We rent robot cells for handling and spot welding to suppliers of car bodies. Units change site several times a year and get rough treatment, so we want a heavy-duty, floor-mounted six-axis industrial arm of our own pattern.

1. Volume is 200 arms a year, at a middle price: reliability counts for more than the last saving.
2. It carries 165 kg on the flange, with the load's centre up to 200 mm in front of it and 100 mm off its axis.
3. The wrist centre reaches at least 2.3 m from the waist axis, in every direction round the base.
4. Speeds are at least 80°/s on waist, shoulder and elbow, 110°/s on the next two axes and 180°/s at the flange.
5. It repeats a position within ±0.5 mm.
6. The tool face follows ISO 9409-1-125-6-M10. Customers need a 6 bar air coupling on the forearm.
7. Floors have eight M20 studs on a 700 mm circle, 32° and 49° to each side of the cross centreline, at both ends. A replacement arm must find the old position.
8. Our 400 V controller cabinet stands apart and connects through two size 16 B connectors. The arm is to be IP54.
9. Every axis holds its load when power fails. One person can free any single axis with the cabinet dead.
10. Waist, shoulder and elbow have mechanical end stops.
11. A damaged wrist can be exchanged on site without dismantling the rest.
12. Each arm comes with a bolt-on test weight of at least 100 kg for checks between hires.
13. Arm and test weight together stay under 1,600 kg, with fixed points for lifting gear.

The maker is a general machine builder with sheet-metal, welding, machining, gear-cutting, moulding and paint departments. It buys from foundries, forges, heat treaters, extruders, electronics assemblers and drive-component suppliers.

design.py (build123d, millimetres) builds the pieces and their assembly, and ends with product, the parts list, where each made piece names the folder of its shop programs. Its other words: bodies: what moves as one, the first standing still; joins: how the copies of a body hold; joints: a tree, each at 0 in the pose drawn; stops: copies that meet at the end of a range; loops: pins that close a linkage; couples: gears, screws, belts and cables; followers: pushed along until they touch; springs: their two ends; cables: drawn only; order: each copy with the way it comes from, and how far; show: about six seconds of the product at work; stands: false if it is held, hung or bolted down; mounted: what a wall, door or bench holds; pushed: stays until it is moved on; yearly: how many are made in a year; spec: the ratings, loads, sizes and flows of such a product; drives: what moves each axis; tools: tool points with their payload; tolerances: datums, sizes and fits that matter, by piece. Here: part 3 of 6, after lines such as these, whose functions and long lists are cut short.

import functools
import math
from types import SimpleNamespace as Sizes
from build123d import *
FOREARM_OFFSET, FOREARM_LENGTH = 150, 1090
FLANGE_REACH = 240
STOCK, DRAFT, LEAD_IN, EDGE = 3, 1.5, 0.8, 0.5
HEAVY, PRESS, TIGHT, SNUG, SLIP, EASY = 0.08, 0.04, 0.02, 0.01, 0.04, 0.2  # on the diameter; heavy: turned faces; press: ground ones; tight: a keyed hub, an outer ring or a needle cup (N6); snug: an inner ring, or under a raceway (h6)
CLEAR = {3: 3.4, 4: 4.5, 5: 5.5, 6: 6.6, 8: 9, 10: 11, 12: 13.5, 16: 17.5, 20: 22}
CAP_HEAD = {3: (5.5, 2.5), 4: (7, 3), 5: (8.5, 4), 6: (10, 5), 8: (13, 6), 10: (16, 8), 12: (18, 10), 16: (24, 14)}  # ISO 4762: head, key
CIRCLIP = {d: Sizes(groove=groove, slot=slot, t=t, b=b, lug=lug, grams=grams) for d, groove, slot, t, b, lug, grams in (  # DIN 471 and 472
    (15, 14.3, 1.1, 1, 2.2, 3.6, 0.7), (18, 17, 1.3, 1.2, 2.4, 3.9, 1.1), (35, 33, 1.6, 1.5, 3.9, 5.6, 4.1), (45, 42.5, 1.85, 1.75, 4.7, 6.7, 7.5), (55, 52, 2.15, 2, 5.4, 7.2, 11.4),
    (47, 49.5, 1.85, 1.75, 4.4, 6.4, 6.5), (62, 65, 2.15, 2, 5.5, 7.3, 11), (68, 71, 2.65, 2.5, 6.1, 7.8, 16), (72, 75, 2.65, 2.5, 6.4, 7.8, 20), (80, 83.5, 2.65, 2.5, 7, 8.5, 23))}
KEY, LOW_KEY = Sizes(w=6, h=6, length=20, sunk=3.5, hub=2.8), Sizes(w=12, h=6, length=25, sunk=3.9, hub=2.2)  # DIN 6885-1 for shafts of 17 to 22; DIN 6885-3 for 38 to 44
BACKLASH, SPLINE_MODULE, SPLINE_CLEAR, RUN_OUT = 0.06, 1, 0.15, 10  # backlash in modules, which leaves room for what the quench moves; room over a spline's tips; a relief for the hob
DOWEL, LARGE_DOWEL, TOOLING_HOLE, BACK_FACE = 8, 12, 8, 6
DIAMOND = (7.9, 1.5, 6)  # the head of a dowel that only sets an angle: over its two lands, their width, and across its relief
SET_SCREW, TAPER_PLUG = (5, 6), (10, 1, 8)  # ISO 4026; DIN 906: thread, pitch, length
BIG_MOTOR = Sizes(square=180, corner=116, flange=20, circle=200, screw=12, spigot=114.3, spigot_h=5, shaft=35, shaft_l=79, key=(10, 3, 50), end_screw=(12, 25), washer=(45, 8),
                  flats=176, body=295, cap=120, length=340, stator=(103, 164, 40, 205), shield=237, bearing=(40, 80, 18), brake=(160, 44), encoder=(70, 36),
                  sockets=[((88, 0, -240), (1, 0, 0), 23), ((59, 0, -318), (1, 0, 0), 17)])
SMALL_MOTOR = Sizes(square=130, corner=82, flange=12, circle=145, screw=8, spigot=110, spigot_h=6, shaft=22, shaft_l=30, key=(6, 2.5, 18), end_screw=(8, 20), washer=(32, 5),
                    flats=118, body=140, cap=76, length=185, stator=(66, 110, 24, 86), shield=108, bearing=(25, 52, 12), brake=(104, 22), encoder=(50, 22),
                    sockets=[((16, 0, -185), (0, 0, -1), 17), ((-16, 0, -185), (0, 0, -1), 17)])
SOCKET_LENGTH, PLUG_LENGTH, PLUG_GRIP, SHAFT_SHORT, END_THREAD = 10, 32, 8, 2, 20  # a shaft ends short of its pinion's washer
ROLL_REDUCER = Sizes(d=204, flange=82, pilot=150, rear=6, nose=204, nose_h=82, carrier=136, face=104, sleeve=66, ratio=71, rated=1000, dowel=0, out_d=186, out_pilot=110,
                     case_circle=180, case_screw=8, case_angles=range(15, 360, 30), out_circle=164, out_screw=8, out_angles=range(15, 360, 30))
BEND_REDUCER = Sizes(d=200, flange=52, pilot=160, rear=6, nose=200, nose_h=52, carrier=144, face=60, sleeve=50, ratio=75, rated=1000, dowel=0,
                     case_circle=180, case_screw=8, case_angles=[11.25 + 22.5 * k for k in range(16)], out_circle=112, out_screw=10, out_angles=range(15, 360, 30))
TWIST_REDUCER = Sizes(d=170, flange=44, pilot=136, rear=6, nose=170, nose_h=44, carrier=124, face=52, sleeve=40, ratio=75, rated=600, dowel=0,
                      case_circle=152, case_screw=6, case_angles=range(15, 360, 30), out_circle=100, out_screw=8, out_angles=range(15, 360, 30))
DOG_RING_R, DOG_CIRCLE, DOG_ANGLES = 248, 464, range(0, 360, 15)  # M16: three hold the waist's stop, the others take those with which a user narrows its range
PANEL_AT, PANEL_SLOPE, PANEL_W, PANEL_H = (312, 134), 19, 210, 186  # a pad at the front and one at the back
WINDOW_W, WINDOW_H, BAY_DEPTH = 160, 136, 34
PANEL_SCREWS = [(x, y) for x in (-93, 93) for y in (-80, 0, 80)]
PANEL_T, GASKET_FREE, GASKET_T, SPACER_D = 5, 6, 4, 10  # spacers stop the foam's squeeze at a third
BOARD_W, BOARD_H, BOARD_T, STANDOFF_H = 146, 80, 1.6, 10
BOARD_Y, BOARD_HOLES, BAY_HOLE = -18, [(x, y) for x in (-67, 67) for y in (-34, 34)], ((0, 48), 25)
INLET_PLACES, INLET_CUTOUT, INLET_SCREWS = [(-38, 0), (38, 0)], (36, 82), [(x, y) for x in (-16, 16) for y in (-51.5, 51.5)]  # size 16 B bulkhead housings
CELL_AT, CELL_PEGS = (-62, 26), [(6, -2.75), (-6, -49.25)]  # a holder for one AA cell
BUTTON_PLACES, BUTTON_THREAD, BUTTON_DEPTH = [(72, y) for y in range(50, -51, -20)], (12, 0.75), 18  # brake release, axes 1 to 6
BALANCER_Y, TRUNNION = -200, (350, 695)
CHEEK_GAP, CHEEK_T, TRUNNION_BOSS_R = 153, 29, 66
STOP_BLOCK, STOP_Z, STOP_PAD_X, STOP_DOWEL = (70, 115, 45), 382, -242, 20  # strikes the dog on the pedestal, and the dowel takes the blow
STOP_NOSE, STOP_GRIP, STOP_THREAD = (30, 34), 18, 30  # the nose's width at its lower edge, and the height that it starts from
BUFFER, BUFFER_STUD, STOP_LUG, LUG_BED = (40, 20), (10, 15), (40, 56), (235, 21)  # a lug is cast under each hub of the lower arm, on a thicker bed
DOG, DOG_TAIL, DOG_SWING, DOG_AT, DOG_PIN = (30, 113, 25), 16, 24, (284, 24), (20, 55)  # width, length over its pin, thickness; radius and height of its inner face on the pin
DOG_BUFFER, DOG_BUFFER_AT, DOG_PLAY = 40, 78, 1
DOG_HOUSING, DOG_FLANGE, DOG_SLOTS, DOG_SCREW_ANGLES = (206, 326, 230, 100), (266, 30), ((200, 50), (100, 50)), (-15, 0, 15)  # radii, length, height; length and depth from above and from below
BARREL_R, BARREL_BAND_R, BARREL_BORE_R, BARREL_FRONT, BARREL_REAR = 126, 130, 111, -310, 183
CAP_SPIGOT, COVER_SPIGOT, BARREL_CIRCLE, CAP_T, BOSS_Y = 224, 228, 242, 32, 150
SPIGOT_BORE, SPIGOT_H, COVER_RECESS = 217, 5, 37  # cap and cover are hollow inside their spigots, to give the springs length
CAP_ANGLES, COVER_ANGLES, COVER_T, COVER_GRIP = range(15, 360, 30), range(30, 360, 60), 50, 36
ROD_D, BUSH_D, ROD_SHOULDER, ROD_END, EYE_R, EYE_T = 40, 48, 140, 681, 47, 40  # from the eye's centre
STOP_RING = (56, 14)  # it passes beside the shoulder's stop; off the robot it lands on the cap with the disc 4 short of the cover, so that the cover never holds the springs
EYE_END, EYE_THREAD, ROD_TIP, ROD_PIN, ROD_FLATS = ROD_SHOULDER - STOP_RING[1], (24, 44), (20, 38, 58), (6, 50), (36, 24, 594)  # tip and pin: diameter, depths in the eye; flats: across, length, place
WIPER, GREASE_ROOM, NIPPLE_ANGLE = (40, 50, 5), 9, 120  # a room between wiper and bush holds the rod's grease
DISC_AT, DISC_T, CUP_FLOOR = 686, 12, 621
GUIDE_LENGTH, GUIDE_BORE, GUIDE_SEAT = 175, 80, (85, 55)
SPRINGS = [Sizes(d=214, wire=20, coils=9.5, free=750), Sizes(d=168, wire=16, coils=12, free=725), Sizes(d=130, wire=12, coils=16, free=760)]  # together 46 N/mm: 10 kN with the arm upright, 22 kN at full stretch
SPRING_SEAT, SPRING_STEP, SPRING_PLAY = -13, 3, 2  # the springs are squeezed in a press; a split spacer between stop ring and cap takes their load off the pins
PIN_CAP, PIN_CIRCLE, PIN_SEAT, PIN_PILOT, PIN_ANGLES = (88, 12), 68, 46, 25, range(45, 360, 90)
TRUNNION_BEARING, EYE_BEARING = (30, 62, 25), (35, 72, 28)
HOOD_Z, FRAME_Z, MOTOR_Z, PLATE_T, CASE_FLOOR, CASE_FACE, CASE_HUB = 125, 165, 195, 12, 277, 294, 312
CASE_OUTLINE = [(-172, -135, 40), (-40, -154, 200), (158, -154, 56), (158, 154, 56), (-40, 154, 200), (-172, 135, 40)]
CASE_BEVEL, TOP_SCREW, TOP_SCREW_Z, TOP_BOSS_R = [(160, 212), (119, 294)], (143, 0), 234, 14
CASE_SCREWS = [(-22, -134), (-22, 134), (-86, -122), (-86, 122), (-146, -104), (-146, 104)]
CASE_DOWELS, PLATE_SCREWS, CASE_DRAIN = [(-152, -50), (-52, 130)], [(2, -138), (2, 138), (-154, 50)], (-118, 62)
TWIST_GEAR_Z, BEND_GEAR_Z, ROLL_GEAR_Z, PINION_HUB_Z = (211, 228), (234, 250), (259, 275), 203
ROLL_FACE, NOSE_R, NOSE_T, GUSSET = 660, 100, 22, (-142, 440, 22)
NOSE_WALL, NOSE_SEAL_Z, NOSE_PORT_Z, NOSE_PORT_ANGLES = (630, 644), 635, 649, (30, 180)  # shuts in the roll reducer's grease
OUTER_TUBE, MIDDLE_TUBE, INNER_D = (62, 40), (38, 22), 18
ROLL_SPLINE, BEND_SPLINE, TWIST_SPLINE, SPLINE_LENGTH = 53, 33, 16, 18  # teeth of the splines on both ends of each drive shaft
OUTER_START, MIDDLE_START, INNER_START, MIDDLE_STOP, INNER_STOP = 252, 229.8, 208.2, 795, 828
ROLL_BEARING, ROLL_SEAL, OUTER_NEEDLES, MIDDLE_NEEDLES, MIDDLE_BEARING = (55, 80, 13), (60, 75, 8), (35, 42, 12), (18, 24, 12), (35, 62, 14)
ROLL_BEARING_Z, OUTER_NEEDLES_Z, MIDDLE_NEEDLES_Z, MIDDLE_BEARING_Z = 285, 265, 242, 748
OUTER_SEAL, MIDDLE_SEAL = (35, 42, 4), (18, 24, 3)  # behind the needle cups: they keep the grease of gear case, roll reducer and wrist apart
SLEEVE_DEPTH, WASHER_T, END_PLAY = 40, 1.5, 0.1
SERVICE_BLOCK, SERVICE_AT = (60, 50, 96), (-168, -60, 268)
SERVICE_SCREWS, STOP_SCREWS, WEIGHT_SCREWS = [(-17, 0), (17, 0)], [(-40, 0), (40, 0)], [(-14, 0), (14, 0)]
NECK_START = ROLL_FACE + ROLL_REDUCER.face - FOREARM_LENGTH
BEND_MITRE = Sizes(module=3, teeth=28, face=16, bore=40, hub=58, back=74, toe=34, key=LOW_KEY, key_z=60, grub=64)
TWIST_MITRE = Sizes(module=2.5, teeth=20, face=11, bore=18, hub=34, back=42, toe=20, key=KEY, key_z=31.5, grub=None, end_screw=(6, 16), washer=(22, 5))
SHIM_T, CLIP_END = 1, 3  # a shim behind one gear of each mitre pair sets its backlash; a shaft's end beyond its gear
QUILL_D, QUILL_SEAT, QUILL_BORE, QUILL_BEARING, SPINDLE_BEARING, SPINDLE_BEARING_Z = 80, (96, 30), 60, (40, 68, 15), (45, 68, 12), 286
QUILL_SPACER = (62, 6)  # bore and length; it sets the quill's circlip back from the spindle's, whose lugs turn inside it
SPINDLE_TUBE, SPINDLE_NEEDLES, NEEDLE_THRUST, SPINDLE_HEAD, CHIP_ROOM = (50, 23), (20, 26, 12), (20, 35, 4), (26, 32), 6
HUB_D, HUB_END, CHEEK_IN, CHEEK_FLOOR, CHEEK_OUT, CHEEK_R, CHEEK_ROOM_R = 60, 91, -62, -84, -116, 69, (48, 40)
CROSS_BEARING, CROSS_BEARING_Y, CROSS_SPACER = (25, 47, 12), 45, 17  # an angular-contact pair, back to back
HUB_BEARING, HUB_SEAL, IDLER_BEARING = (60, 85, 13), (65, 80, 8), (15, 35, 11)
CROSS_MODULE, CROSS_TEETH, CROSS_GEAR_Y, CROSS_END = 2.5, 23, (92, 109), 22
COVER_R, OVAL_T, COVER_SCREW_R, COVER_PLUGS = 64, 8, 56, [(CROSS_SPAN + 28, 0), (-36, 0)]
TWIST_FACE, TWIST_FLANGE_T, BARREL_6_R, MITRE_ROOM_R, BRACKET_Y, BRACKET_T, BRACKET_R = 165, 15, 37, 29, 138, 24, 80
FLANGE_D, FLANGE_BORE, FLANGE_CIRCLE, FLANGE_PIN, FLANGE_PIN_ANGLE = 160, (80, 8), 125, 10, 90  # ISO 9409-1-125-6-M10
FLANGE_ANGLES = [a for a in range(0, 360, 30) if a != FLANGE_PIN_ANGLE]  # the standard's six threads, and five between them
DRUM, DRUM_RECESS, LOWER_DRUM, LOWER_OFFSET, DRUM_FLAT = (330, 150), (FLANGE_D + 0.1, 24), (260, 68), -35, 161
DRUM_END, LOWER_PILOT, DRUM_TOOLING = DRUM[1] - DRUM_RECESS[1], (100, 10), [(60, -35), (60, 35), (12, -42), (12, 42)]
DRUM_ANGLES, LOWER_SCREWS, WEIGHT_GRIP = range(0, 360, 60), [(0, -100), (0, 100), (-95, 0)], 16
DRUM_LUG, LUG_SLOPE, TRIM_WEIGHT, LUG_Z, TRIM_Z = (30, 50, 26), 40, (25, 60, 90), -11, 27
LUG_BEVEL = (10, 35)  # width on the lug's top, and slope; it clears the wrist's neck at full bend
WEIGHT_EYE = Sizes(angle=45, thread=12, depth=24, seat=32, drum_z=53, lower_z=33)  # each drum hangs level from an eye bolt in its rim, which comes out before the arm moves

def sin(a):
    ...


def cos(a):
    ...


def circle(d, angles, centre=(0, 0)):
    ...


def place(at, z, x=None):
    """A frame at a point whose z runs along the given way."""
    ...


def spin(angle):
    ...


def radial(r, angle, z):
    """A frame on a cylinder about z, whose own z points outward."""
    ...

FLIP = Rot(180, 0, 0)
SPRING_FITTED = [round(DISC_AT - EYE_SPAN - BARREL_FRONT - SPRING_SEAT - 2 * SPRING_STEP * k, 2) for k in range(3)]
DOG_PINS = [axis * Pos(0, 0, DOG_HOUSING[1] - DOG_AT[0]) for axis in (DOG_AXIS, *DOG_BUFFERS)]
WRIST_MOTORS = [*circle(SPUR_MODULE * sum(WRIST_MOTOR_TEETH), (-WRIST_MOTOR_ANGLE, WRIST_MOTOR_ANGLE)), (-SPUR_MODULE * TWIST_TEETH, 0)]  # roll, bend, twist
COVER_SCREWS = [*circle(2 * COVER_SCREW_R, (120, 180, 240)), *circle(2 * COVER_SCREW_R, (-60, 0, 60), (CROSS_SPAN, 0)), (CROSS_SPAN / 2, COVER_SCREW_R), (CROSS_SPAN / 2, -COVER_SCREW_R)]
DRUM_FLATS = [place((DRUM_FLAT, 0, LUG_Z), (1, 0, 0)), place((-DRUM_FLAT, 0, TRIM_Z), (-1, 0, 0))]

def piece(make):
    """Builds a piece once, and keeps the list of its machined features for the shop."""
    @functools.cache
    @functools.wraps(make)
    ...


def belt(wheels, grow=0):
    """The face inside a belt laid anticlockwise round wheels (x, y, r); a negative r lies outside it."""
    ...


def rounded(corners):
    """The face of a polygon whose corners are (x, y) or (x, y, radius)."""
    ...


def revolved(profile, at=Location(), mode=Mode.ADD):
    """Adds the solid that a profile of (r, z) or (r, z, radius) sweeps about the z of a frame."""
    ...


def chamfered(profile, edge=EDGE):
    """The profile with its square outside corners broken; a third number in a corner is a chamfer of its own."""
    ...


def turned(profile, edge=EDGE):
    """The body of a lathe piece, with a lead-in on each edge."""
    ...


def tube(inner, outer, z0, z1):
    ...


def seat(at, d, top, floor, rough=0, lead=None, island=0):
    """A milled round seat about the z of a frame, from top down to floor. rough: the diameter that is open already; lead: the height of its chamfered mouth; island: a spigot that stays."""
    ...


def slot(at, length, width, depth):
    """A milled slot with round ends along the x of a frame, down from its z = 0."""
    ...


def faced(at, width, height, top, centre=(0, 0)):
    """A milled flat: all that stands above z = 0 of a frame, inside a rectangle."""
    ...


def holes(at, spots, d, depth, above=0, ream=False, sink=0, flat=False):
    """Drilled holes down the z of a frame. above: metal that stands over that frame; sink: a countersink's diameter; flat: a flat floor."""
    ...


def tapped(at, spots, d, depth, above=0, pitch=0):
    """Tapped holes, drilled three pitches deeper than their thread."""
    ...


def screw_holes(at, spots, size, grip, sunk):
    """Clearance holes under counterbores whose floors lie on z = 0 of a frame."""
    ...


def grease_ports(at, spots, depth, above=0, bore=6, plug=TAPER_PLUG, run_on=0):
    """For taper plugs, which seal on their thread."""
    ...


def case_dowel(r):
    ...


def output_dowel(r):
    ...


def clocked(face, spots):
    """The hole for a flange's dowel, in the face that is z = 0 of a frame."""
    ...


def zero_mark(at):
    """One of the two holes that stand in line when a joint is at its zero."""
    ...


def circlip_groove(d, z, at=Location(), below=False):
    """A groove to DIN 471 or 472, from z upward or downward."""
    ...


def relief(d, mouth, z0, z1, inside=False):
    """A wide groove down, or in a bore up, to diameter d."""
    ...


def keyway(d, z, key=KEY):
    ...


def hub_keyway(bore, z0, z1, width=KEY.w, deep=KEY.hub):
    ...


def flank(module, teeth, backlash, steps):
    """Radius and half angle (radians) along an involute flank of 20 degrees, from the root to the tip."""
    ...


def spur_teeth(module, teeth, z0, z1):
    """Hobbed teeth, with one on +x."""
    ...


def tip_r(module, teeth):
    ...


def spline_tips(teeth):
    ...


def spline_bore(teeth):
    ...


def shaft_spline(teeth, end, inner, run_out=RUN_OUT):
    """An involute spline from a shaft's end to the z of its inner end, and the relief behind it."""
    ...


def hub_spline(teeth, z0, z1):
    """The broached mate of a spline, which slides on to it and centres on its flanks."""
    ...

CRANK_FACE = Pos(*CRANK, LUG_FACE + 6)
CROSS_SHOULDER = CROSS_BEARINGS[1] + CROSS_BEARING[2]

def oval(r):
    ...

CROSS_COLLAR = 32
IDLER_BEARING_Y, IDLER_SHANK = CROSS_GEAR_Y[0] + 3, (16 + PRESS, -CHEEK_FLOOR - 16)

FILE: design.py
@piece
def make_idler():
    (z0, z1), r, tip = CROSS_GEAR_Y, (IDLER_BEARING[1] - TIGHT) / 2, tip_r(CROSS_MODULE, CROSS_TEETH)
    with BuildPart() as gear:
        turned([(r - 2.5, z0), (tip, z0, 0), (tip, z1, 0), (r, z1), (r, IDLER_BEARING_Y), (r - 2.5, IDLER_BEARING_Y)])
        spur_teeth(CROSS_MODULE, CROSS_TEETH, z0, z1)
    return gear.part


def stepped(steps, start):
    """The outside of a shaft that begins at start, from steps of (diameter, z of its end)."""
    return [(d / 2, z) for (d, end), begin in zip(steps, [start] + [s[1] for s in steps]) for z in (begin, end)]


def solid_shaft(steps, start):
    return [(0, start), *stepped(steps, start), (0, steps[-1][1])]


@piece
def make_idler_pin():
    """Its collar also keeps the hub bearing in."""
    d, _, width = IDLER_BEARING
    with BuildPart() as pin:
        turned(solid_shaft([(IDLER_SHANK[0], -CHEEK_FLOOR), (36, 3 - CHEEK_FLOOR), (20, IDLER_BEARING_Y), (d + SNUG, IDLER_BEARING_Y + width + 3)], IDLER_SHANK[1]))
        circlip_groove(d, IDLER_BEARING_Y + width)
    return pin.part


CROSS_KEY, CROSS_THREAD = CROSS_SHOULDER + 11, 16
CROSS_SEATS = [(TWIST_MITRE.bore + SNUG, TWIST_MITRE.toe + 0.4, TWIST_MITRE.back + SHIM_T), (CROSS_BEARING[0] + SNUG, CROSS_BEARING_Y, CROSS_SHOULDER - 0.5),
               (CROSS_END + SNUG, CROSS_SHOULDER - 0.5, CROSS_GEAR_Y[1] - 1)]


@piece
def make_cross_shaft():
    """The screw in one end clamps spur gear, inner rings and spacer against the collar; that in the other, mitre gear and shim."""
    stub, journal, end = CROSS_SEATS
    with BuildPart() as shaft:
        turned(solid_shaft([stub[::2], (CROSS_COLLAR - 1, CROSS_BEARING_Y), journal[::2], end[::2]], stub[1]))
        keyway(TWIST_MITRE.bore, TWIST_MITRE.key_z)
        keyway(CROSS_END, CROSS_KEY)
        tapped(Pos(0, 0, stub[1]) * FLIP, [(0, 0)], TWIST_MITRE.end_screw[0], CROSS_THREAD - 2)
        tapped(Pos(0, 0, end[2]), [(0, 0)], SMALL_MOTOR.end_screw[0], CROSS_THREAD)
    return shaft.part


def spacer(bore, d):
    """Inner and outer are ground to length together, so that the bearings keep the preload that they are paired for."""
    with BuildPart() as ring:
        turned(tube(bore, d, 0, CROSS_SPACER), 0.3)
    return ring.part


@piece
def make_inner_spacer():
    return spacer(CROSS_BEARING[0] + 0.1, CROSS_COLLAR)


@piece
def make_outer_spacer():
    return spacer(CROSS_BEARING[1] - 6, CROSS_BEARING[1] - 0.1)


# The three drive shafts lie one inside the other and stay in the forearm, whose z is theirs; the wrist plugs on to the splines of the inner two
SLEEVE_Z, BEND_SOCKET_Z, TWIST_SOCKET_Z = ROLL_FACE - ROLL_REDUCER.rear, MIDDLE_STOP - SPLINE_LENGTH, INNER_STOP - SPLINE_LENGTH
ROLL_JOURNAL = (ROLL_BEARING[0] + SNUG, ROLL_BEARING_Z, ROLL_BEARING_Z + ROLL_BEARING[2])
SEAL_LANDS = [(ROLL_SEAL[0], ROLL_JOURNAL[2], CASE_HUB + 4), (ROLL_SEAL[0], NOSE_WALL[0] - 4, NOSE_WALL[1] + 3)]
OUTER_CUP = (OUTER_NEEDLES[1] - TIGHT, OUTER_START, OUTER_NEEDLES_Z + OUTER_NEEDLES[2] + OUTER_SEAL[2])
RACEWAY = (OUTER_NEEDLES[0] - SNUG, BEND_GEAR_Z[1] + RUN_OUT, OUTER_CUP[2] + 4)
MIDDLE_JOURNAL = (MIDDLE_BEARING[0] + SNUG, MIDDLE_BEARING_Z, BEND_SOCKET_Z - RUN_OUT)
MIDDLE_CUPS = [(MIDDLE_NEEDLES[1] - TIGHT, *span) for span in ((MIDDLE_START, MIDDLE_NEEDLES_Z + MIDDLE_NEEDLES[2] + MIDDLE_SEAL[2]), (MIDDLE_STOP - MIDDLE_NEEDLES[2] - MIDDLE_SEAL[2], MIDDLE_STOP))]
INNER_CLIP_Z = MIDDLE_STOP + END_PLAY + WASHER_T


@piece
def make_roll_shaft():
    (d, bore), tips, end = OUTER_TUBE, spline_tips(ROLL_SPLINE) - SLIP, SLEEVE_Z + SLEEVE_DEPTH
    outside = [(tips, ROLL_BEARING_Z), ROLL_JOURNAL[::2], SEAL_LANDS[0][::2], (d, SEAL_LANDS[1][1]), SEAL_LANDS[1][::2], (tips, end)]
    with BuildPart() as shaft:
        turned(stepped(outside, OUTER_START) + stepped([OUTER_CUP[::2], (bore, end)], OUTER_START)[::-1])
        circlip_groove(ROLL_BEARING[0], ROLL_GEAR_Z[0], below=True)
        shaft_spline(ROLL_SPLINE, OUTER_START, ROLL_GEAR_Z[1])
        shaft_spline(ROLL_SPLINE, end, SEAL_LANDS[1][2] + 1.5 * RUN_OUT, 1.5 * RUN_OUT)
    return shaft.part


@piece
def make_bend_shaft():
    (d, bore), tips, (rear, front) = MIDDLE_TUBE, spline_tips(BEND_SPLINE) - SLIP, MIDDLE_CUPS
    outside = [(tips, RACEWAY[1]), RACEWAY[::2], (d, MIDDLE_BEARING_Z), MIDDLE_JOURNAL[::2], (tips, MIDDLE_STOP)]
    with BuildPart() as shaft:
        turned(stepped(outside, MIDDLE_START) + stepped([rear[::2], (bore, front[1]), front[::2]], MIDDLE_START)[::-1])
        circlip_groove(MIDDLE_BEARING[0], BEND_GEAR_Z[0], below=True)
        circlip_groove(MIDDLE_BEARING[0], MIDDLE_BEARING_Z + MIDDLE_BEARING[2])
        shaft_spline(BEND_SPLINE, MIDDLE_START, BEND_GEAR_Z[1])
        shaft_spline(BEND_SPLINE, MIDDLE_STOP, BEND_SOCKET_Z)
    return shaft.part


@piece
def make_twist_shaft():
    with BuildPart() as shaft:
        turned(solid_shaft([(INNER_D, INNER_STOP)], INNER_START))
        circlip_groove(INNER_D, TWIST_GEAR_Z[0], below=True)
        circlip_groove(INNER_D, INNER_CLIP_Z)
        shaft_spline(TWIST_SPLINE, INNER_START, TWIST_GEAR_Z[1] + 2)
        shaft_spline(TWIST_SPLINE, INNER_STOP, TWIST_SOCKET_Z)
    return shaft.part


# The two spindles carry the first mitre gears and stay in the wrist; their z runs back from the wrist centre
BEND_SPINDLE_END, TWIST_SPINDLE_END = FOREARM_LENGTH - BEND_SOCKET_Z, FOREARM_LENGTH - TWIST_SOCKET_Z
SPINDLE_NOSE, HEAD_Z = TWIST_MITRE.back + NEEDLE_THRUST[2], TWIST_SPINDLE_END - SPINDLE_HEAD[1]
SPINDLE_STEP, QUILL_Z, QUILL_CLIP_Z = HEAD_Z - WASHER_T - END_PLAY, BEND_MITRE.back + SHIM_T, SPINDLE_BEARING_Z + QUILL_SPACER[1]
SPINDLE_JOURNALS = [(QUILL_BEARING[0] + SNUG, SPINDLE_NOSE, QUILL_Z + QUILL_BEARING[2]), (SPINDLE_BEARING[0] + SNUG, SPINDLE_BEARING_Z - SPINDLE_BEARING[2], SPINDLE_BEARING_Z + 5)]
SPINDLE_CUPS = [(SPINDLE_NEEDLES[1] - TIGHT, z, z + SPINDLE_NEEDLES[2]) for z in (SPINDLE_NOSE, SPINDLE_STEP - SPINDLE_NEEDLES[2])]
SPINDLE_RACE, SPINDLE_STUB = (SPINDLE_NEEDLES[0] - SNUG, TWIST_MITRE.back, HEAD_Z), (TWIST_MITRE.bore + SNUG, TWIST_MITRE.toe - CLIP_END, TWIST_MITRE.back)


def socket(teeth, end):
    """A blind spline in a spindle's end, with room for the broach's chips."""
    relief(spline_tips(teeth) + 1, spline_bore(teeth), end - SPLINE_LENGTH - CHIP_ROOM, end - SPLINE_LENGTH, inside=True)
    hub_spline(teeth, end - SPLINE_LENGTH, end)


@piece
def make_bend_spindle():
    (d, bore), (front, rear), cups, end = SPINDLE_TUBE, SPINDLE_JOURNALS, SPINDLE_CUPS, BEND_SPINDLE_END
    with BuildPart() as spindle:
        turned(stepped([front[::2], (d, rear[1]), rear[::2], (SPINDLE_BEARING[0] - 0.5, end)], SPINDLE_NOSE)
               + stepped([cups[0][::2], (bore, cups[1][1]), cups[1][::2], (spline_bore(BEND_SPLINE), end)], SPINDLE_NOSE)[::-1])
        circlip_groove(SPINDLE_BEARING[0], SPINDLE_BEARING_Z)
        socket(BEND_SPLINE, end)
        keyway(BEND_MITRE.bore, BEND_MITRE.key_z, LOW_KEY)
    return spindle.part


@piece
def make_twist_spindle():
    end, r = TWIST_SPINDLE_END, spline_bore(TWIST_SPLINE) / 2
    floor = end - SPLINE_LENGTH - CHIP_ROOM - 1
    with BuildPart() as spindle:
        turned(solid_shaft([SPINDLE_STUB[::2], SPINDLE_RACE[::2], (SPINDLE_HEAD[0], end)], SPINDLE_STUB[1])[:-1] + [(r, end), (r, floor), (0, floor)])
        socket(TWIST_SPLINE, end)
        circlip_groove(TWIST_MITRE.bore, TWIST_MITRE.toe, below=True)
        keyway(TWIST_MITRE.bore, TWIST_MITRE.key_z)
    return spindle.part


@piece
def make_quill():
    """The rear bearing locates the bend spindle; the front one, close behind the mitre gear, floats."""
    (pilot, length), start, end = QUILL_SEAT, NECK_START + 5, -QUILL_Z
    inside = [(SPINDLE_BEARING[1], SPINDLE_BEARING[2] - SPINDLE_BEARING_Z), (QUILL_BORE, end - QUILL_BEARING[2] - 1), (QUILL_BEARING[1], end)]
    with BuildPart() as quill:
        turned(stepped([(pilot + HEAVY, start + length), (QUILL_D, end)], start) + stepped(inside, start)[::-1])
        circlip_groove(SPINDLE_BEARING[1], -QUILL_CLIP_Z, below=True)
    return quill.part


@piece
def make_quill_spacer():
    """Passes the mitre gears' thrust from the rear bearing's outer ring to the quill's circlip."""
    bore, length = QUILL_SPACER
    with BuildPart() as ring:
        turned(tube(bore, SPINDLE_BEARING[1] - EASY, 0, length))
    return ring.part


def flanged_pin(steps, start):
    """A pin under a dark round cap, with four sunk screws and a thread for the puller."""
    d, high = PIN_CAP
    turned(solid_shaft([*steps, (PIN_SEAT - SLIP, 0), (d, high)], start)[:-2] + [(d / 2, high, 2), (20, high), (20, high - 1.5), (0, high - 1.5)])
    screw_holes(Pos(0, 0, high - 8), circle(PIN_CIRCLE, PIN_ANGLES), 8, high - 8, 8)
    tapped(Pos(0, 0, high - 1.5), [(0, 0)], 10, 15)


TRUNNION_FACE = BOSS_Y + 2 - CHEEK_GAP - CHEEK_T
EYE_SEAT = -BALANCER_Y - CRANK_FACE.position.Z + EYE_BEARING[2] / 2


@piece
def make_trunnion_pin():
    d, _, width = TRUNNION_BEARING
    with BuildPart() as pin:
        flanged_pin([(d - SLIP / 2, TRUNNION_FACE), (d + 8, TRUNNION_FACE + 4)], TRUNNION_FACE - width + 0.5)
    return pin.part


@piece
def make_crank_pin():
    d, _, width = EYE_BEARING
    with BuildPart() as pin:
        flanged_pin([(d - SLIP / 2, EYE_SEAT), (d + 8, EYE_SEAT + 11)], EYE_SEAT - width - 6)
        circlip_groove(d, EYE_SEAT - width, below=True)
    return pin.part


def eye_outline(stock=0):
    return belt([(0, 0, EYE_R), (78, -62, -38), (EYE_END + stock - 2, -22, 2), (EYE_END + stock - 2, 22, 2), (78, 62, -38)])


@piece
def make_rod_eye():
    _, outer, width = EYE_BEARING
    end = place((EYE_END, 0, 0), (1, 0, 0))
    with BuildPart() as eye:
        extrude(eye_outline(STOCK), EYE_T / 2, both=True)
        seat(Location(), outer - 8, EYE_T / 2, -EYE_T / 2 - 1, rough=outer - 14)
        seat(Location(), outer - TIGHT, EYE_T / 2, -width / 2, rough=outer - 8, lead=EYE_T / 2)
        circlip_groove(outer, width / 2)
        faced(end, 60, 50, STOCK + 0.5)
        holes(end, [(0, 0)], ROD_TIP[0] + 1, ROD_TIP[2] + 2)
        tapped(end, [(0, 0)], *EYE_THREAD)
        holes(Pos(0, 0, EYE_T / 2), [(EYE_END - ROD_PIN[1], 0)], ROD_PIN[0], EYE_T + 1)
    return eye.part


ROD_THREADS = [(EYE_THREAD[0], EYE_END - ROD_TIP[1], ROD_SHOULDER - 6), (20, CUP_FLOOR + 14, ROD_END)]


@piece
def make_balancer_rod():
    """A spanner on its flats tightens it into the eye with 400 N m, to three times the springs' pull; a pin through its plain tip locks it."""
    (front, start, thread_end), (rear, _, _) = ROD_THREADS
    tip, end, (flats, length, middle) = ROD_TIP[0] / 2, EYE_END - ROD_TIP[2], ROD_FLATS
    with BuildPart() as rod:
        turned([(0, end), (tip, end, 1), (tip, start), (front / 2, start + 2), (front / 2, ROD_SHOULDER), (ROD_D / 2, ROD_SHOULDER), (ROD_D / 2, CUP_FLOOR - 4), (ROD_D / 2 - 1.5, CUP_FLOOR),
                (rear / 2, CUP_FLOOR), (rear / 2, ROD_END, 2), (0, ROD_END)])
        relief(front - 4.4, front, thread_end, ROD_SHOULDER)
        for angle in (0, 180):
            faced(radial(flats / 2, angle, middle), ROD_D, length, (ROD_D - flats) / 2 + 1)
        holes(radial(tip, 90, EYE_END - ROD_PIN[1]), [(0, 0)], ROD_PIN[0], 2 * tip + 1)  # its maker drills it through the eye's hole, after tightening
    return rod.part

@piece
def make_stop_ring():
    with BuildPart() as ring:
        turned(tube(EYE_THREAD[0] + EASY, STOP_RING[0], 0, STOP_RING[1]))
    return ring.part


def spring_steps(z, rise):
    """The stepped seats that keep the three springs apart, from the outside in."""
    inner = [s.d / 2 - s.wire - SPRING_PLAY for s in SPRINGS]
    return [(inner[0], z), (inner[0], z + rise), (inner[1], z + rise), (inner[1], z + 2 * rise), (inner[2], z + 2 * rise)]


@piece
def make_spring_disc():
    r, back, steps = BARREL_BORE_R - 3, DISC_AT + DISC_T, spring_steps(DISC_AT, -SPRING_STEP)
    with BuildPart() as disc:
        turned([(10.5, CUP_FLOOR), (steps[-1][0], CUP_FLOOR, 2), *steps[::-1], (r, DISC_AT), (r, back), (32, back), (32, CUP_FLOOR + 18), (10.5, CUP_FLOOR + 18)])
    return disc.part


BUSH_LENGTH, BUSH_BOSS_R, WIPER_FLOOR = 60, 40, WIPER[2] + 1 - CAP_T
BUSH_Z, NIPPLE_SEAT = WIPER_FLOOR + GREASE_ROOM, radial(BARREL_BAND_R + 2, NIPPLE_ANGLE, WIPER_FLOOR + GREASE_ROOM / 2)


@piece
def make_spring_guide():
    """With the disc's cup it keeps the slender inner spring straight; that spring stands on its flange, which centres the middle one."""
    (flange, _), (r, _) = spring_steps(0, SPRING_STEP)[-2:]
    with BuildPart() as guide:
        turned([(flange, 0), (flange, SPRING_STEP), (r, SPRING_STEP), (r, GUIDE_LENGTH - 12), (r - 4, GUIDE_LENGTH), *stepped([(GUIDE_SEAT[0] + EASY, GUIDE_SEAT[1]), (GUIDE_BORE, GUIDE_LENGTH)], 0)[::-1]])
    return guide.part


@piece
def make_barrel_cap():
    r, spigot, end, step = BARREL_BAND_R + 2, (CAP_SPIGOT - 4 * SLIP) / 2, BUSH_Z + BUSH_LENGTH, SPRING_SEAT + SPRING_STEP
    with BuildPart() as cap:
        turned([(WIPER[1] / 2, -CAP_T), (r, -CAP_T, 3), (r, 0), (spigot, 0), (spigot, SPIGOT_H), (BUSH_BOSS_R, SPIGOT_H), (BUSH_BOSS_R, end, 2), (BUSH_D / 2, end),
                (BUSH_D / 2, WIPER_FLOOR, 0), (WIPER[1] / 2, WIPER_FLOOR)])
        seat(Location(), SPIGOT_BORE, SPIGOT_H, step, island=GUIDE_SEAT[0])
        seat(Location(), SPIGOT_BORE, step, SPRING_SEAT, island=2 * spring_steps(0, SPRING_STEP)[0][0])
        grease_ports(NIPPLE_SEAT, [(0, 0)], r - BUSH_D / 2 + 1, bore=8)
        screw_holes(Pos(0, 0, 9 - CAP_T) * FLIP, circle(BARREL_CIRCLE, CAP_ANGLES), 8, CAP_T - 9, 9)
    return cap.part


@piece
def make_rod_bush():
    with BuildPart() as bush:
        turned(tube(ROD_D + 2 * HEAVY, BUSH_D + HEAVY, 0, BUSH_LENGTH), 0.8)  # half of its play goes when it is pressed in
    return bush.part


@piece
def make_barrel_cover():
    """Its skirt carries on the barrel's bore, so that disc and spring meet no step."""
    r, spigot = BARREL_BAND_R + 1, (COVER_SPIGOT - 0.1) / 2
    with BuildPart() as cover:
        turned([(0, COVER_RECESS), (BARREL_BORE_R, COVER_RECESS), (BARREL_BORE_R, -SPIGOT_H, 1), (spigot, -SPIGOT_H), (spigot, 0), (r, 0), (r, COVER_T - 6, 3), (r - 22, COVER_T - 6), (r - 50, COVER_T), (0, COVER_T)])
        screw_holes(Pos(0, 0, COVER_GRIP), circle(BARREL_CIRCLE, COVER_ANGLES), 8, COVER_GRIP, 9)
        tapped(Pos(0, 0, COVER_T), [(0, 0)], 16, COVER_T - COVER_RECESS + 3, pitch=1.5)  # for the breather
    return cover.part


def coil(k):
    with BuildPart() as spring:
        revolved(tube(SPRINGS[k].d - 2 * SPRINGS[k].wire, SPRINGS[k].d, 0, SPRING_FITTED[k]))
    return spring.part


@piece
def make_outer_spring():
    return coil(0)


@piece
def make_middle_spring():
    return coil(1)


@piece
def make_inner_spring():
    return coil(2)


FLANGE_BACK = TWIST_FACE + TWIST_REDUCER.face - FLANGE_REACH
FLANGE_HEADS, FLANGE_PIN_AT = Pos(0, 0, -9), circle(FLANGE_CIRCLE, [FLANGE_PIN_ANGLE])


@piece
def make_tool_flange():
    r, (bore, deep) = TWIST_REDUCER, FLANGE_BORE
    with BuildPart() as flange:
        turned([(0, FLANGE_BACK), ((r.carrier + SLIP) / 2, FLANGE_BACK), ((r.carrier + SLIP) / 2, FLANGE_BACK - 4), (FLANGE_D / 2, FLANGE_BACK - 4), (FLANGE_D / 2, 0), (bore / 2, 0), (bore / 2, -deep), (0, -deep)], 1)
        screw_holes(FLANGE_HEADS, circle(r.out_circle, r.out_angles), r.out_screw, FLANGE_HEADS.position.Z - FLANGE_BACK, -FLANGE_HEADS.position.Z)
        tapped(Location(), circle(FLANGE_CIRCLE, FLANGE_ANGLES), 10, 15)
        holes(Location(), FLANGE_PIN_AT, FLANGE_PIN, FLANGE_PIN + 2, ream=True)
        clocked(Pos(0, 0, FLANGE_BACK) * FLIP, output_dowel(r))
        zero_mark(radial(FLANGE_D / 2, 180, FLANGE_BACK + 2))
    return flange.part


DRUM_HEADS, LUG_HEEL = 38, DRUM_LUG[0] * sin(LUG_SLOPE) / cos(LUG_SLOPE)


def hoisting_thread(r, z):
    """A spot-faced thread for an eye bolt, in the rim of a drum."""
    face = radial(r - 1.5, WEIGHT_EYE.angle, z)
    holes(face, [(0, 0)], WEIGHT_EYE.seat, 0, above=3, flat=True)
    tapped(face, [(0, 0)], WEIGHT_EYE.thread, WEIGHT_EYE.depth)


@piece
def make_test_drum():
    d, (recess, rim) = DRUM[0], DRUM_RECESS
    with BuildPart() as drum:
        turned([(0, 0), (recess / 2, 0), (recess / 2, -rim), (d / 2, -rim, 3), (d / 2, DRUM_END, 3), (0, DRUM_END)], 1)
        for face in (Pos(0, 0, DRUM_END), FLIP):
            holes(face, DRUM_TOOLING, TOOLING_HOLE, DRUM_END / 2 + 1)
        seat(Pos(LOWER_OFFSET, 0, DRUM_END), LOWER_PILOT[0], 0, -LOWER_PILOT[1] - 1, lead=0)
        screw_holes(Pos(0, 0, DRUM_HEADS), circle(FLANGE_CIRCLE, DRUM_ANGLES), 10, DRUM_HEADS, DRUM_END - DRUM_HEADS)
        tapped(Pos(LOWER_OFFSET, 0, DRUM_END), LOWER_SCREWS, 12, 24)
        holes(FLIP, [(x, -y) for x, y in FLANGE_PIN_AT], FLANGE_PIN, FLANGE_PIN + 0.5, ream=True)
        hoisting_thread(d / 2, WEIGHT_EYE.drum_z)
        for flat, length, middle in zip(DRUM_FLATS, (DRUM_LUG[2] + LUG_HEEL + 10, TRIM_WEIGHT[2] + 20), (LUG_HEEL / 2, 0)):
            faced(flat, 120, length, d / 2 - DRUM_FLAT + 0.5, (0, middle))
            tapped(flat, WEIGHT_SCREWS, 8, 18)
    return drum.part


@piece
def make_lower_drum():
    (d, high), (pilot, deep) = LOWER_DRUM, LOWER_PILOT
    with BuildPart() as drum:
        turned([(0, -deep), ((pilot - 0.1) / 2, -deep, 1), ((pilot - 0.1) / 2, 0), (d / 2, 0), (d / 2, high), (0, high)], 3)
        screw_holes(Pos(0, 0, high - 18), LOWER_SCREWS, 12, high - 18, 18)
        hoisting_thread(d / 2, WEIGHT_EYE.lower_z)
    return drum.part


# ================================================================ blocks, plates and sheet
def block(sizes, spots, screw, sunk):
    """A piece of flat bar that stands on z = 0, under sunk screws."""
    high, wide, long = sizes
    with BuildSketch() as section:
        Rectangle(wide, long)
    extrude(section.sketch, high)
    screw_holes(Pos(0, 0, high - sunk), spots, screw, high - sunk, sunk)


@piece
def make_stop_block():
    """The flanks of its nose lie flat on the dog when that has tipped over."""
    (high, wide, long), (nose, root) = STOP_BLOCK, STOP_NOSE
    with BuildPart() as part:
        block(STOP_BLOCK, STOP_SCREWS, 16, high - STOP_GRIP)
        holes(FLIP, [(0, 0)], STOP_DOWEL, STOP_DOWEL + 0.5, ream=True)
        for s in (-1, 1):
            side = place((s * nose / 2, long / 2, (root + high) / 2 + 1), (s * cos(DOG_SWING), sin(DOG_SWING), 0), (s * sin(DOG_SWING), -cos(DOG_SWING), 0))
            faced(side, long + 15, high - root + 2, (wide - nose) / 2 - 2, (long / 2 + 6, 0))
    return part.part


@piece
def make_dog():
    """The weakest link of the waist's stop: it bends in a crash, and is renewed with its buffers."""
    wide, long, thick = DOG
    with BuildPart() as dog:
        with Locations((0, -DOG_TAIL)):
            Box(wide, long + DOG_TAIL, thick, align=(Align.CENTER, Align.MIN, Align.MIN))
        seat(Location(), DOG_PIN[0] + EASY, thick, -1, lead=thick)
    return dog.part


@piece
def make_dog_housing():
    """x runs outward from the waist's axis."""
    (inner, outer, long, high), (wall, flange) = DOG_HOUSING, DOG_FLANGE
    middle = Pos(DOG_AT[0] + DOG[2] / 2, 0) * spin(90)
    with BuildPart() as housing:
        with Locations((inner, 0)):
            Box(outer - inner, long, high, align=(Align.MIN, Align.CENTER, Align.MIN))
        faced(Pos((inner + wall) / 2 - 1, 0, flange), wall - inner + 2, long, high - flange)
        for face, (length, depth) in zip((middle * Pos(0, 0, high), middle * FLIP), DOG_SLOTS):
            slot(face, length, DOG[2] + 2 * DOG_PLAY, depth)
        holes(Pos(0, 0, flange), circle(DOG_CIRCLE, DOG_SCREW_ANGLES), CLEAR[16], flange + 1)
        for face, depth in zip(DOG_PINS, (DOG_PIN[1] + 0.5, outer - wall + 2, outer - wall + 2)):
            holes(face, [(0, 0)], DOG_PIN[0], depth, ream=True)
    return housing.part


AIR_BORE, AIR_THREAD, AIR_PORTS = 8, (16, 1.5, 12), [place((0, side * SERVICE_BLOCK[2] / 2, SERVICE_BLOCK[0] - 16), (0, side, 0)) for side in (-1, 1)]


@piece
def make_service_block():
    """A bulkhead for the air hose of the user's tool, under the forearm."""
    with BuildPart() as part:
        block(SERVICE_BLOCK, SERVICE_SCREWS, 6, 26)
        for port in AIR_PORTS:
            tapped(port, [(0, 0)], AIR_THREAD[0], AIR_THREAD[2], pitch=AIR_THREAD[1])
        holes(AIR_PORTS[1], [(0, 0)], AIR_BORE, SERVICE_BLOCK[2])
    return part.part


@piece
def make_drum_lug():
    (high, wide, long), (bevel, slope) = DRUM_LUG, LUG_BEVEL
    with BuildPart() as part:
        with BuildSketch(Plane.YZ):
            Polygon((-long / 2, 0), (long / 2 + LUG_HEEL, 0), (long / 2, high), (-long / 2, high), align=None)
        extrude(amount=wide / 2, both=True)
        screw_holes(Pos(0, 0, WEIGHT_GRIP), WEIGHT_SCREWS, 8, WEIGHT_GRIP, high - WEIGHT_GRIP)
        faced(place((0, bevel - long / 2, high), (0, -cos(slope), sin(slope))), wide + 10, high, bevel, (0, -bevel))
    return part.part


@piece
def make_trim_weight():
    with BuildPart() as part:
        block(TRIM_WEIGHT, WEIGHT_SCREWS, 8, TRIM_WEIGHT[0] - WEIGHT_GRIP)
    return part.part


@piece
def make_motor_plate():
    m, top = SMALL_MOTOR, Pos(0, 0, PLATE_T)
    with BuildPart() as plate:
        extrude(rounded(CASE_OUTLINE), PLATE_T)
        for centre in WRIST_MOTORS:
            seat(Pos(*centre) * FLIP, m.spigot, 0, -PLATE_T - 0.5, rough=m.spigot - 4, lead=0)
            tapped(top, circle(m.circle, range(45, 360, 90), centre), m.screw, PLATE_T + 3)
        holes(top, [TOP_SCREW, *CASE_SCREWS], CLEAR[12], PLATE_T + 1)
        holes(top, CASE_DOWELS, DOWEL, PLATE_T + 2, ream=True)
        holes(FLIP, [(x, -y) for x, y in PLATE_SCREWS], CLEAR[8], PLATE_T + 1, sink=18.4)
    return plate.part


@piece
def make_oval_cover():
    top = Pos(0, 0, OVAL_T)
    with BuildPart() as cover:
        extrude(oval(COVER_R), OVAL_T)
        chamfer(cover.edges().group_by(Axis.Z)[-1], 2)
        holes(top, COVER_SCREWS, CLEAR[5], OVAL_T + 1, sink=11.3)
        tapped(top, COVER_PLUGS, 10, OVAL_T + 3, pitch=1)
    return cover.part


def panel_sketch():
    with BuildSketch() as outline:
        RectangleRounded(PANEL_W, PANEL_H, 10)
        with Locations(*PANEL_SCREWS):
            Circle(CLEAR[6] / 2, mode=Mode.SUBTRACT)
    return outline.sketch


@piece
def make_service_cover():
    with BuildPart() as cover:
        extrude(panel_sketch(), PANEL_T)
    return cover.part


@piece
def make_panel_gasket():
    with BuildPart() as gasket:
        with BuildSketch():
            add(panel_sketch())
            RectangleRounded(WINDOW_W, WINDOW_H, 12, mode=Mode.SUBTRACT)
            with Locations(*PANEL_SCREWS):
                Circle(SPACER_D / 2, mode=Mode.SUBTRACT)
        extrude(amount=GASKET_FREE)
    return gasket.part


INLET_HOLES = [(x + u, y + v) for x, y in INLET_PLACES for u, v in INLET_SCREWS]


@piece
def make_connector_plate():
    with BuildPart() as plate:
        with BuildSketch():
            add(panel_sketch())
            with Locations(*INLET_PLACES):
                RectangleRounded(*INLET_CUTOUT, 2, mode=Mode.SUBTRACT)
        extrude(amount=PANEL_T)
        tapped(Pos(0, 0, PANEL_T), INLET_HOLES, 4, PANEL_T + 2)
        tapped(Pos(0, 0, PANEL_T), BUTTON_PLACES, BUTTON_THREAD[0], PANEL_T + 2, pitch=BUTTON_THREAD[1])
    return plate.part


@piece
def make_brake_board():
    """Fuses the six release buttons, quenches the brakes' coils, and holds the encoders' backup cell."""
    with BuildPart() as board:
        with BuildSketch():
            Rectangle(BOARD_W, BOARD_H)
            with Locations(*BOARD_HOLES):
                Circle(1.6, mode=Mode.SUBTRACT)
            with Locations(CELL_AT), Locations(*CELL_PEGS):
                Circle(1.3, mode=Mode.SUBTRACT)
        extrude(amount=BOARD_T)
    return board.part


# ================================================================ bought units and standard parts
def of_revolution(profile):
    with BuildPart() as part:
        revolved(profile)
    return part.part


def hexagon(flats, z0, z1):
    with BuildSketch(Plane.XY.offset(z0)) as outline:
        RegularPolygon(flats / 2, 6, major_radius=False)
    return outline.sketch, z1 - z0


def socket_screw(head, d, length, key, depth):
    with BuildPart() as screw:
        revolved([(0, -length), (d / 2 - 0.5, -length), (d / 2, 0.5 - length), *head, (0, head[-1][1])])
        extrude(*hexagon(key, head[-1][1] - depth, head[-1][1]), mode=Mode.SUBTRACT)
    return screw.part


@functools.cache
def make_cap_screw(d, length):
    head, key = CAP_HEAD[d]
    return socket_screw([(d / 2, 0), (head / 2, 0), (head / 2, 0.9 * d), (head / 2 - 0.1 * d, d)], d, length, key, 0.55 * d)


@functools.cache
def make_button_screw(length):
    return socket_screw([(3, 0), (5.25, 0), (5.25, 0.5), (4.2, 2), (2.5, 3.3)], 6, length, 4, 2)


@functools.cache
def make_countersunk_screw(d, length):
    return socket_screw([(d / 2, -0.62 * d), (1.12 * d, 0)], d, length, {5: 3, 6: 4, 8: 5, 12: 8}[d], 0.38 * d)


@functools.cache
def make_headless_screw(d, length):
    """A set screw, or a taper plug."""
    return socket_screw([(d / 2, 0)], d, length, d / 2, 0.4 * length)


def make_taper_plug(sizes):
    return make_headless_screw(sizes[0], sizes[2])


def make_screw_plug():
    """DIN 908 M10 x 1."""
    return socket_screw([(5, 0), (7, 0), (7, 3)], 10, 8, 5, 5)


def make_breather():
    """A membrane vent, M16 x 1.5."""
    with BuildPart() as vent:
        revolved(solid_shaft([(16, 0), (18, 7)], -10))
        extrude(*hexagon(20, 0, 4))
    return vent.part


GREASE_NIPPLE_D = 10  # thread, major diameter
GREASE_NIPPLE_DEEP = 5.5  # length of the thread
GREASE_NIPPLE_AF = 11  # hexagon, across flats
GREASE_NIPPLE_BODY = 3  # height of the hexagon
GREASE_NIPPLE_ANGLE = 0  # the head's lean from the thread's axis
GREASE_NIPPLE_Z = 3  # height at which the head's axis leaves the thread's
GREASE_NIPPLE_OUT = 0  # along the head's axis to its foot
GREASE_NIPPLE_HEAD = 6.5  # diameter of the head's bead, which the coupler grips


def make_grease_nipple_nipple():
    lean = math.radians(GREASE_NIPPLE_ANGLE)
    along = (math.sin(lean), 0, math.cos(lean))
    with BuildPart() as nipple:
        Cylinder(GREASE_NIPPLE_D / 2, GREASE_NIPPLE_DEEP, align=(Align.CENTER, Align.CENTER, Align.MAX))
        chamfer(nipple.edges().group_by(Axis.Z)[0], 0.6)
        with BuildSketch():
            RegularPolygon(GREASE_NIPPLE_AF / 2, 6, major_radius=False, rotation=30)  # a flat faces +x
        extrude(amount=GREASE_NIPPLE_BODY)
        with BuildSketch(Plane(origin=(0, 0, GREASE_NIPPLE_Z), x_dir=(along[2], 0, -along[0]), z_dir=(0, -1, 0))):  # half the head
            f = GREASE_NIPPLE_OUT
            Polygon((0, 0), (3, 0), (3, f), (2.45, f + 1.4), (2.45, f + 2.8), (GREASE_NIPPLE_HEAD / 2, f + 3.8), (GREASE_NIPPLE_HEAD / 2, f + 4.9), (1.6, f + 7.5), (0, f + 7.5), align=None)
        revolve(axis=Axis((0, 0, GREASE_NIPPLE_Z), along))
        with Locations(Plane(origin=(0, 0, GREASE_NIPPLE_Z), x_dir=(along[2], 0, -along[0]), z_dir=along).offset(GREASE_NIPPLE_OUT + 7.5)):
            Cylinder(1, 1, mode=Mode.SUBTRACT)
            with Locations((0, 0, -0.9)):
                Sphere(0.9)  # the ball that closes it
        with Locations((0, 0, -GREASE_NIPPLE_DEEP)):
            Cylinder(1.25, GREASE_NIPPLE_DEEP + GREASE_NIPPLE_Z, align=(Align.CENTER, Align.CENTER, Align.MIN), mode=Mode.SUBTRACT)
    return nipple.part


def make_air_coupling():
    """A quick coupling, from the face of its port."""
    d, _, length = AIR_THREAD
    with BuildPart() as coupling:
        revolved(solid_shaft([(d, 0), (20, 10), (24, 44)], 2 - length))
        extrude(*hexagon(22, 0, 8))
        revolved(tube(0, AIR_BORE, 1 - length, 45), mode=Mode.SUBTRACT)
    return coupling.part


def make_buffer():
    (d, high), (stud, length) = BUFFER, BUFFER_STUD
    return of_revolution([(0, -length), (stud / 2, -length), (stud / 2, 0), (d / 2, 0), (d / 2, high - 0.6, 2), (0, high)])


def make_nut(high):
    """M20."""
    with BuildPart() as nut:
        extrude(*hexagon(30, 0, high))
        revolved(tube(0, 20, 0, high), mode=Mode.SUBTRACT)
    return nut.part


def make_standoff():
    with BuildPart() as standoff:
        extrude(*hexagon(5.5, 0, STANDOFF_H))
        revolved(tube(0, 3, -6, 0))
        revolved(tube(0, 3, STANDOFF_H - 7, STANDOFF_H), mode=Mode.SUBTRACT)
    return standoff.part


def make_eye_bolt():
    """M16; its ring swivels into the pull."""
    with BuildPart() as bolt:
        revolved([(0, -27), (8, -27), (8, 0), (17.5, 0), (17.5, 5), (10, 12), (0, 12)])
        with Locations(Pos(0, 0, 32) * Rot(90, 0, 0)):
            Torus(24.5, 7)
    return bolt.part


def make_key(sizes):
    with BuildPart() as key:
        with BuildSketch():
            SlotOverall(sizes.length, sizes.w)
        extrude(amount=sizes.h)
    return key.part


def make_dowel(d, length):
    return of_revolution(chamfered(tube(0, d, 0, length)))


def make_diamond_pin(shank, head):
    """Its shank (p6, so that it can't turn) lies below z = 0. Its head is relieved along x, toward the pilot or round dowel that centres the piece, so that it sets the angle alone."""
    d, land, relieved = DIAMOND
    corner = math.sqrt(d ** 2 - land ** 2) / 2
    with BuildPart() as pin:
        revolved(chamfered(solid_shaft([(DOWEL + TIGHT, 0), (d, head)], -shank)))
        for side in (0, 180):
            flanks = rounded([(land / 2, -d), (d, -d), (d, d), (land / 2, d), (land / 2, corner), (relieved / 2, 0), (land / 2, -corner)])
            extrude(spin(side) * flanks, head, mode=Mode.SUBTRACT)
    return pin.part


@functools.cache
def make_circlip(d):
    """As sprung into its groove, with two lugs for the pliers at -y."""
    clip = CIRCLIP[d]
    r, out, gap = clip.groove / 2, -1 if clip.groove > d else 1, 0.17 * d
    with BuildPart() as ring:
        with BuildSketch():
            Circle(r + out * clip.lug if out > 0 else r)
            Circle(r if out > 0 else r - clip.lug, mode=Mode.SUBTRACT)
            with BuildSketch(mode=Mode.INTERSECT if out > 0 else Mode.SUBTRACT):
                with Locations((0, out * 0.2 * clip.b)):
                    Circle(r + out * 0.8 * clip.b)
                Rectangle(gap + 2 * clip.lug, d, align=(Align.CENTER, Align.MAX), mode=Mode.ADD if out > 0 else Mode.SUBTRACT)
            Rectangle(gap, d, align=(Align.CENTER, Align.MAX), mode=Mode.SUBTRACT)
            eye = math.degrees(math.asin((gap + clip.lug) / (2 * r + out * clip.lug)))
            with Locations(*circle(2 * r + out * clip.lug, (-90 - eye, eye - 90))):
                Circle(clip.lug / 5, mode=Mode.SUBTRACT)
        extrude(amount=clip.t)
    return ring.part


def raceway(bore, outer, width, play=0):
    """The inner ring's outside, with its track."""
    land, deep = (bore + 0.34 * (outer - bore)) / 2 + play, 0.05 * (outer - bore)
    return [(land, 0.24 * width + play), (land - deep, 0.38 * width + play), (land - deep, 0.62 * width - play), (land, 0.76 * width - play)]


@functools.cache
def make_inner_ring(bore, outer, width):
    track = raceway(bore, outer, width)
    return of_revolution(chamfered([(bore / 2, 0), (track[0][0], 0), *track, (track[0][0], width), (bore / 2, width)], 0.3))


@functools.cache
def make_outer_ring(bore, outer, width):
    """With the rolling elements and seals."""
    track, ring = raceway(bore, outer, width, 0.02), (bore + 0.72 * (outer - bore)) / 2
    return of_revolution([(track[0][0], 0.6), (ring, 0.6), (ring, 0), (outer / 2 - 0.3, 0), (outer / 2, 0.3), (outer / 2, width - 0.3), (outer / 2 - 0.3, width), (ring, width), (ring, width - 0.6),
                          (track[0][0], width - 0.6), *track[::-1]])


@functools.cache
def make_needle_cup(bore, outer, width):
    return of_revolution(tube(bore + 0.04, outer, 0, width))


def make_lip_seal(bore, outer, width):
    r = bore / 2
    return of_revolution([(r + 1.5, 0), (outer / 2, 0), (outer / 2, width), (outer / 2 - 2, width), (outer / 2 - 2, 2), (r + 3.5, 2), (r + 3.5, width - 1), (r + 1, width - 1), (r, width - 2.5), (r + 1.5, 2)])


def make_slim_seal(bore, outer, width):
    """A needle cup's sealing ring, or a rod's wiper; its lip points to +z."""
    r, back = bore / 2, outer / 2
    return of_revolution([(r + 1, 0), (back, 0), (back, width), (back - 1, width), (back - 1.4, width / 2), (r + 0.8, width - 0.3), (r, width - 0.8)])


def feather(d, width, proud, z0, z1):
    """The key that comes fitted in a bought shaft."""
    extrude(place((d / 2 - 2, 0, (z0 + z1) / 2), (1, 0, 0), (0, 0, 1)) * belt([(s * (z1 - z0 - width) / 2, 0, width / 2) for s in (-1, 1)]), 2 + proud)


def set_screw_seat(m):
    """The top of a mitre gear's set screw, opposite its key."""
    return place((-m.bore / 2 - SET_SCREW[1], 0, m.grub), (-1, 0, 0))


def mitre_gear(m):
    """A stock mitre gear about z, its apex at the origin and a tooth on +x."""
    pitch, virtual = m.module * m.teeth / 2, m.teeth / cos(45)
    rays = [((pitch + (r - pitch / cos(45)) * cos(45)) / (pitch - (r - pitch / cos(45)) * sin(45)), a / cos(45)) for r, a in flank(m.module, virtual, BACKLASH * m.module, 3)]
    outline = [(k * math.cos(s * a + n * math.tau / m.teeth), k * math.sin(s * a + n * math.tau / m.teeth)) for n in range(m.teeth) for s in (-1, 1) for k, a in rays[::-s]]
    heel, toe, root = 2 * pitch, 2 * pitch - m.face / cos(45), rays[0][0]
    back = heel / (1 + root) + 4
    with BuildPart() as gear:
        for z in (0.4 * pitch, 1.5 * pitch):
            with BuildSketch(Plane.XY.offset(z)):
                Polygon(*[(x * z, y * z) for x, y in outline], align=None)
        loft(ruled=True)
        revolved([(0, m.toe), (toe - m.toe, m.toe), (toe * 0.58, toe * 0.42), (heel * 0.58, heel * 0.42), (heel - back, back), (0, back)], mode=Mode.INTERSECT)
        revolved(tube(0, m.hub, back - 1, m.back))
        revolved(tube(0, m.bore, 0, m.back), mode=Mode.SUBTRACT)
        hub_keyway(m.bore, 0, m.back, m.key.w, m.key.hub)
        if m.grub:
            revolved(tube(0, SET_SCREW[0], -SET_SCREW[1] - 1, m.hub / 2), set_screw_seat(m), Mode.SUBTRACT)
    return gear.part


def motor_parts(m):
    """An AC servo motor with brake and encoder: its flange's face is z = 0, its shaft points to +z."""
    bore, iron, z0, z1 = m.stator
    journal, outer, width = m.bearing
    room, rear, (brake_d, brake_l), (encoder_d, encoder_l) = m.shield - width - 4, -m.shield - 2, m.brake, m.encoder
    with BuildPart() as housing:
        with BuildSketch():
            Rectangle(m.square, m.square)
            Circle(m.corner, mode=Mode.INTERSECT)
            with Locations(*circle(m.circle, range(45, 360, 90))):
                Circle(CLEAR[m.screw] / 2, mode=Mode.SUBTRACT)
        extrude(amount=-m.flange)
        with BuildSketch(Plane.XY.offset(-m.flange)) as body:
            RegularPolygon(m.flats / 2, 8, major_radius=False, rotation=22.5)
            fillet(body.vertices(), m.flats / 8)
        extrude(amount=m.flange - m.body)
        revolved([(0, -m.length), (m.cap / 2, -m.length, 5), (m.cap / 2, -m.body), (0, -m.body)])
        revolved(chamfered(tube(0, m.spigot - SLIP / 2, 0, m.spigot_h)))
        for at, out, d in m.sockets:
            revolved(tube(0, d, -2, SOCKET_LENGTH), place(at, out))
        inside = [(encoder_d + 8, -m.body + 2), (journal + 2, 6 - m.body), (brake_d, -m.shield), (outer - 8, 2 - m.shield), (outer, -room - 2), (outer - 8, -room),
                  (iron, -width - 4), (outer - 8, -width - 2), (outer, -2), (journal + 2, m.spigot_h)]
        revolved(solid_shaft(inside, 4 - m.length), mode=Mode.SUBTRACT)
    with BuildPart() as rotor:
        shoulder = m.spigot_h + (5 if m is BIG_MOTOR else 2)
        revolved(solid_shaft([(14, 4 - m.body), (journal - 2, 2 - m.shield), (journal, -room - 2), (journal + 8, -z1), (bore - 2, -z0), (journal + 8, -width - 2), (journal, shoulder), (m.shaft, m.shaft_l)], 2 - m.body - encoder_l + 4))
        feather(m.shaft, *m.key[:2], m.shaft_l - m.key[2] - 3, m.shaft_l - 3)
        tapped(Pos(0, 0, m.shaft_l), [(0, 0)], m.end_screw[0], END_THREAD)
    return Sizes(housing=housing.part, rotor=rotor.part, stator=of_revolution(tube(bore, iron, -z1, -z0)), bearing=of_revolution(tube(journal + 0.04, outer, 0, width)),
                 bearings=[Pos(0, 0, -width - 2), Pos(0, 0, 2 - m.shield)], brake=of_revolution(tube(journal - 1.6, brake_d, rear - brake_l, rear)),
                 encoder=of_revolution([(0, 2 - m.body - encoder_l), (encoder_d / 2, 2 - m.body - encoder_l), (encoder_d / 2, 2 - m.body), (7.2, 2 - m.body), (7.2, 5 - m.body - encoder_l), (0, 5 - m.body - encoder_l)]))

def reducer_parts(r):
    """A cycloidal reducer's case, its output carrier, and the two angular-contact bearings between them."""
    bore, section = r.carrier / 2 + 2, r.carrier / 16
    race, wide, low, middle = bore - section, min(18, (r.nose_h + r.rear) / 4), 3 - r.rear, (r.nose_h - r.rear) / 2
    outside = [(r.pilot - 1.5 * SLIP, 0), (r.d, r.flange)] + [(r.nose, r.nose_h)] * (r.nose_h > r.flange)
    with BuildPart() as case:
        revolved(chamfered(stepped(outside, -r.rear) + stepped([(2 * bore, low + wide), (2 * race + 4, r.nose_h - wide), (2 * bore, r.nose_h)], -r.rear)[::-1], LEAD_IN))
        spots = circle(r.case_circle, r.case_angles)
        if r is ROLL_REDUCER:
            tapped(FLIP, spots, r.case_screw, 20)
            revolved(tube(r.d - 3, r.d + 2, 40, 44), mode=Mode.SUBTRACT)
        elif r is BEND_REDUCER or r is TWIST_REDUCER:
            screw_holes(Pos(0, 0, sunk_heads(r)), spots, r.case_screw, sunk_heads(r) - 1, r.flange - sunk_heads(r))
        else:
            holes(Pos(0, 0, r.flange), spots, CLEAR[r.case_screw], r.flange, flat=True)
        clocked(FLIP, case_dowel(r))
    with BuildPart() as carrier:
        plate = [(r.out_d, r.face), (r.out_pilot - SLIP / 2, r.face + 5)] if r is ROLL_REDUCER else [(r.carrier - 1.5 * SLIP, r.face)]
        inside = [(r.sleeve + 0.1, middle - 8), (r.sleeve + 12.4, middle + 8), (r.sleeve + 0.1, plate[-1][1])]
        if r is ROLL_REDUCER:  # with a seat for the bend shaft's bearing
            inside[-1:] = [(r.sleeve + 0.1, r.nose_h + 2), (MIDDLE_BEARING[1] - 6, MIDDLE_BEARING_Z - ROLL_FACE), (MIDDLE_BEARING[1], plate[-1][1])]
        revolved(chamfered(stepped([(2 * race + section, low - 0.05), (2 * race, r.nose_h + 0.05), (2 * race + section, r.nose_h + 1), *plate], -r.rear) + stepped(inside, -r.rear)[::-1], LEAD_IN))
        tapped(Pos(0, 0, r.face), circle(r.out_circle, r.out_angles), r.out_screw, output_thread(r))
        clocked(Pos(0, 0, r.face), output_dowel(r))
        if r is ROLL_REDUCER:
            circlip_groove(MIDDLE_BEARING[1], MIDDLE_BEARING_Z + MIDDLE_BEARING[2] - ROLL_FACE)
    return Sizes(case=case.part, carrier=carrier.part, bearing=of_revolution(tube(2 * race + 0.04, 2 * bore, 0, wide)), bearings=[Pos(0, 0, low), Pos(0, 0, r.nose_h - wide)])
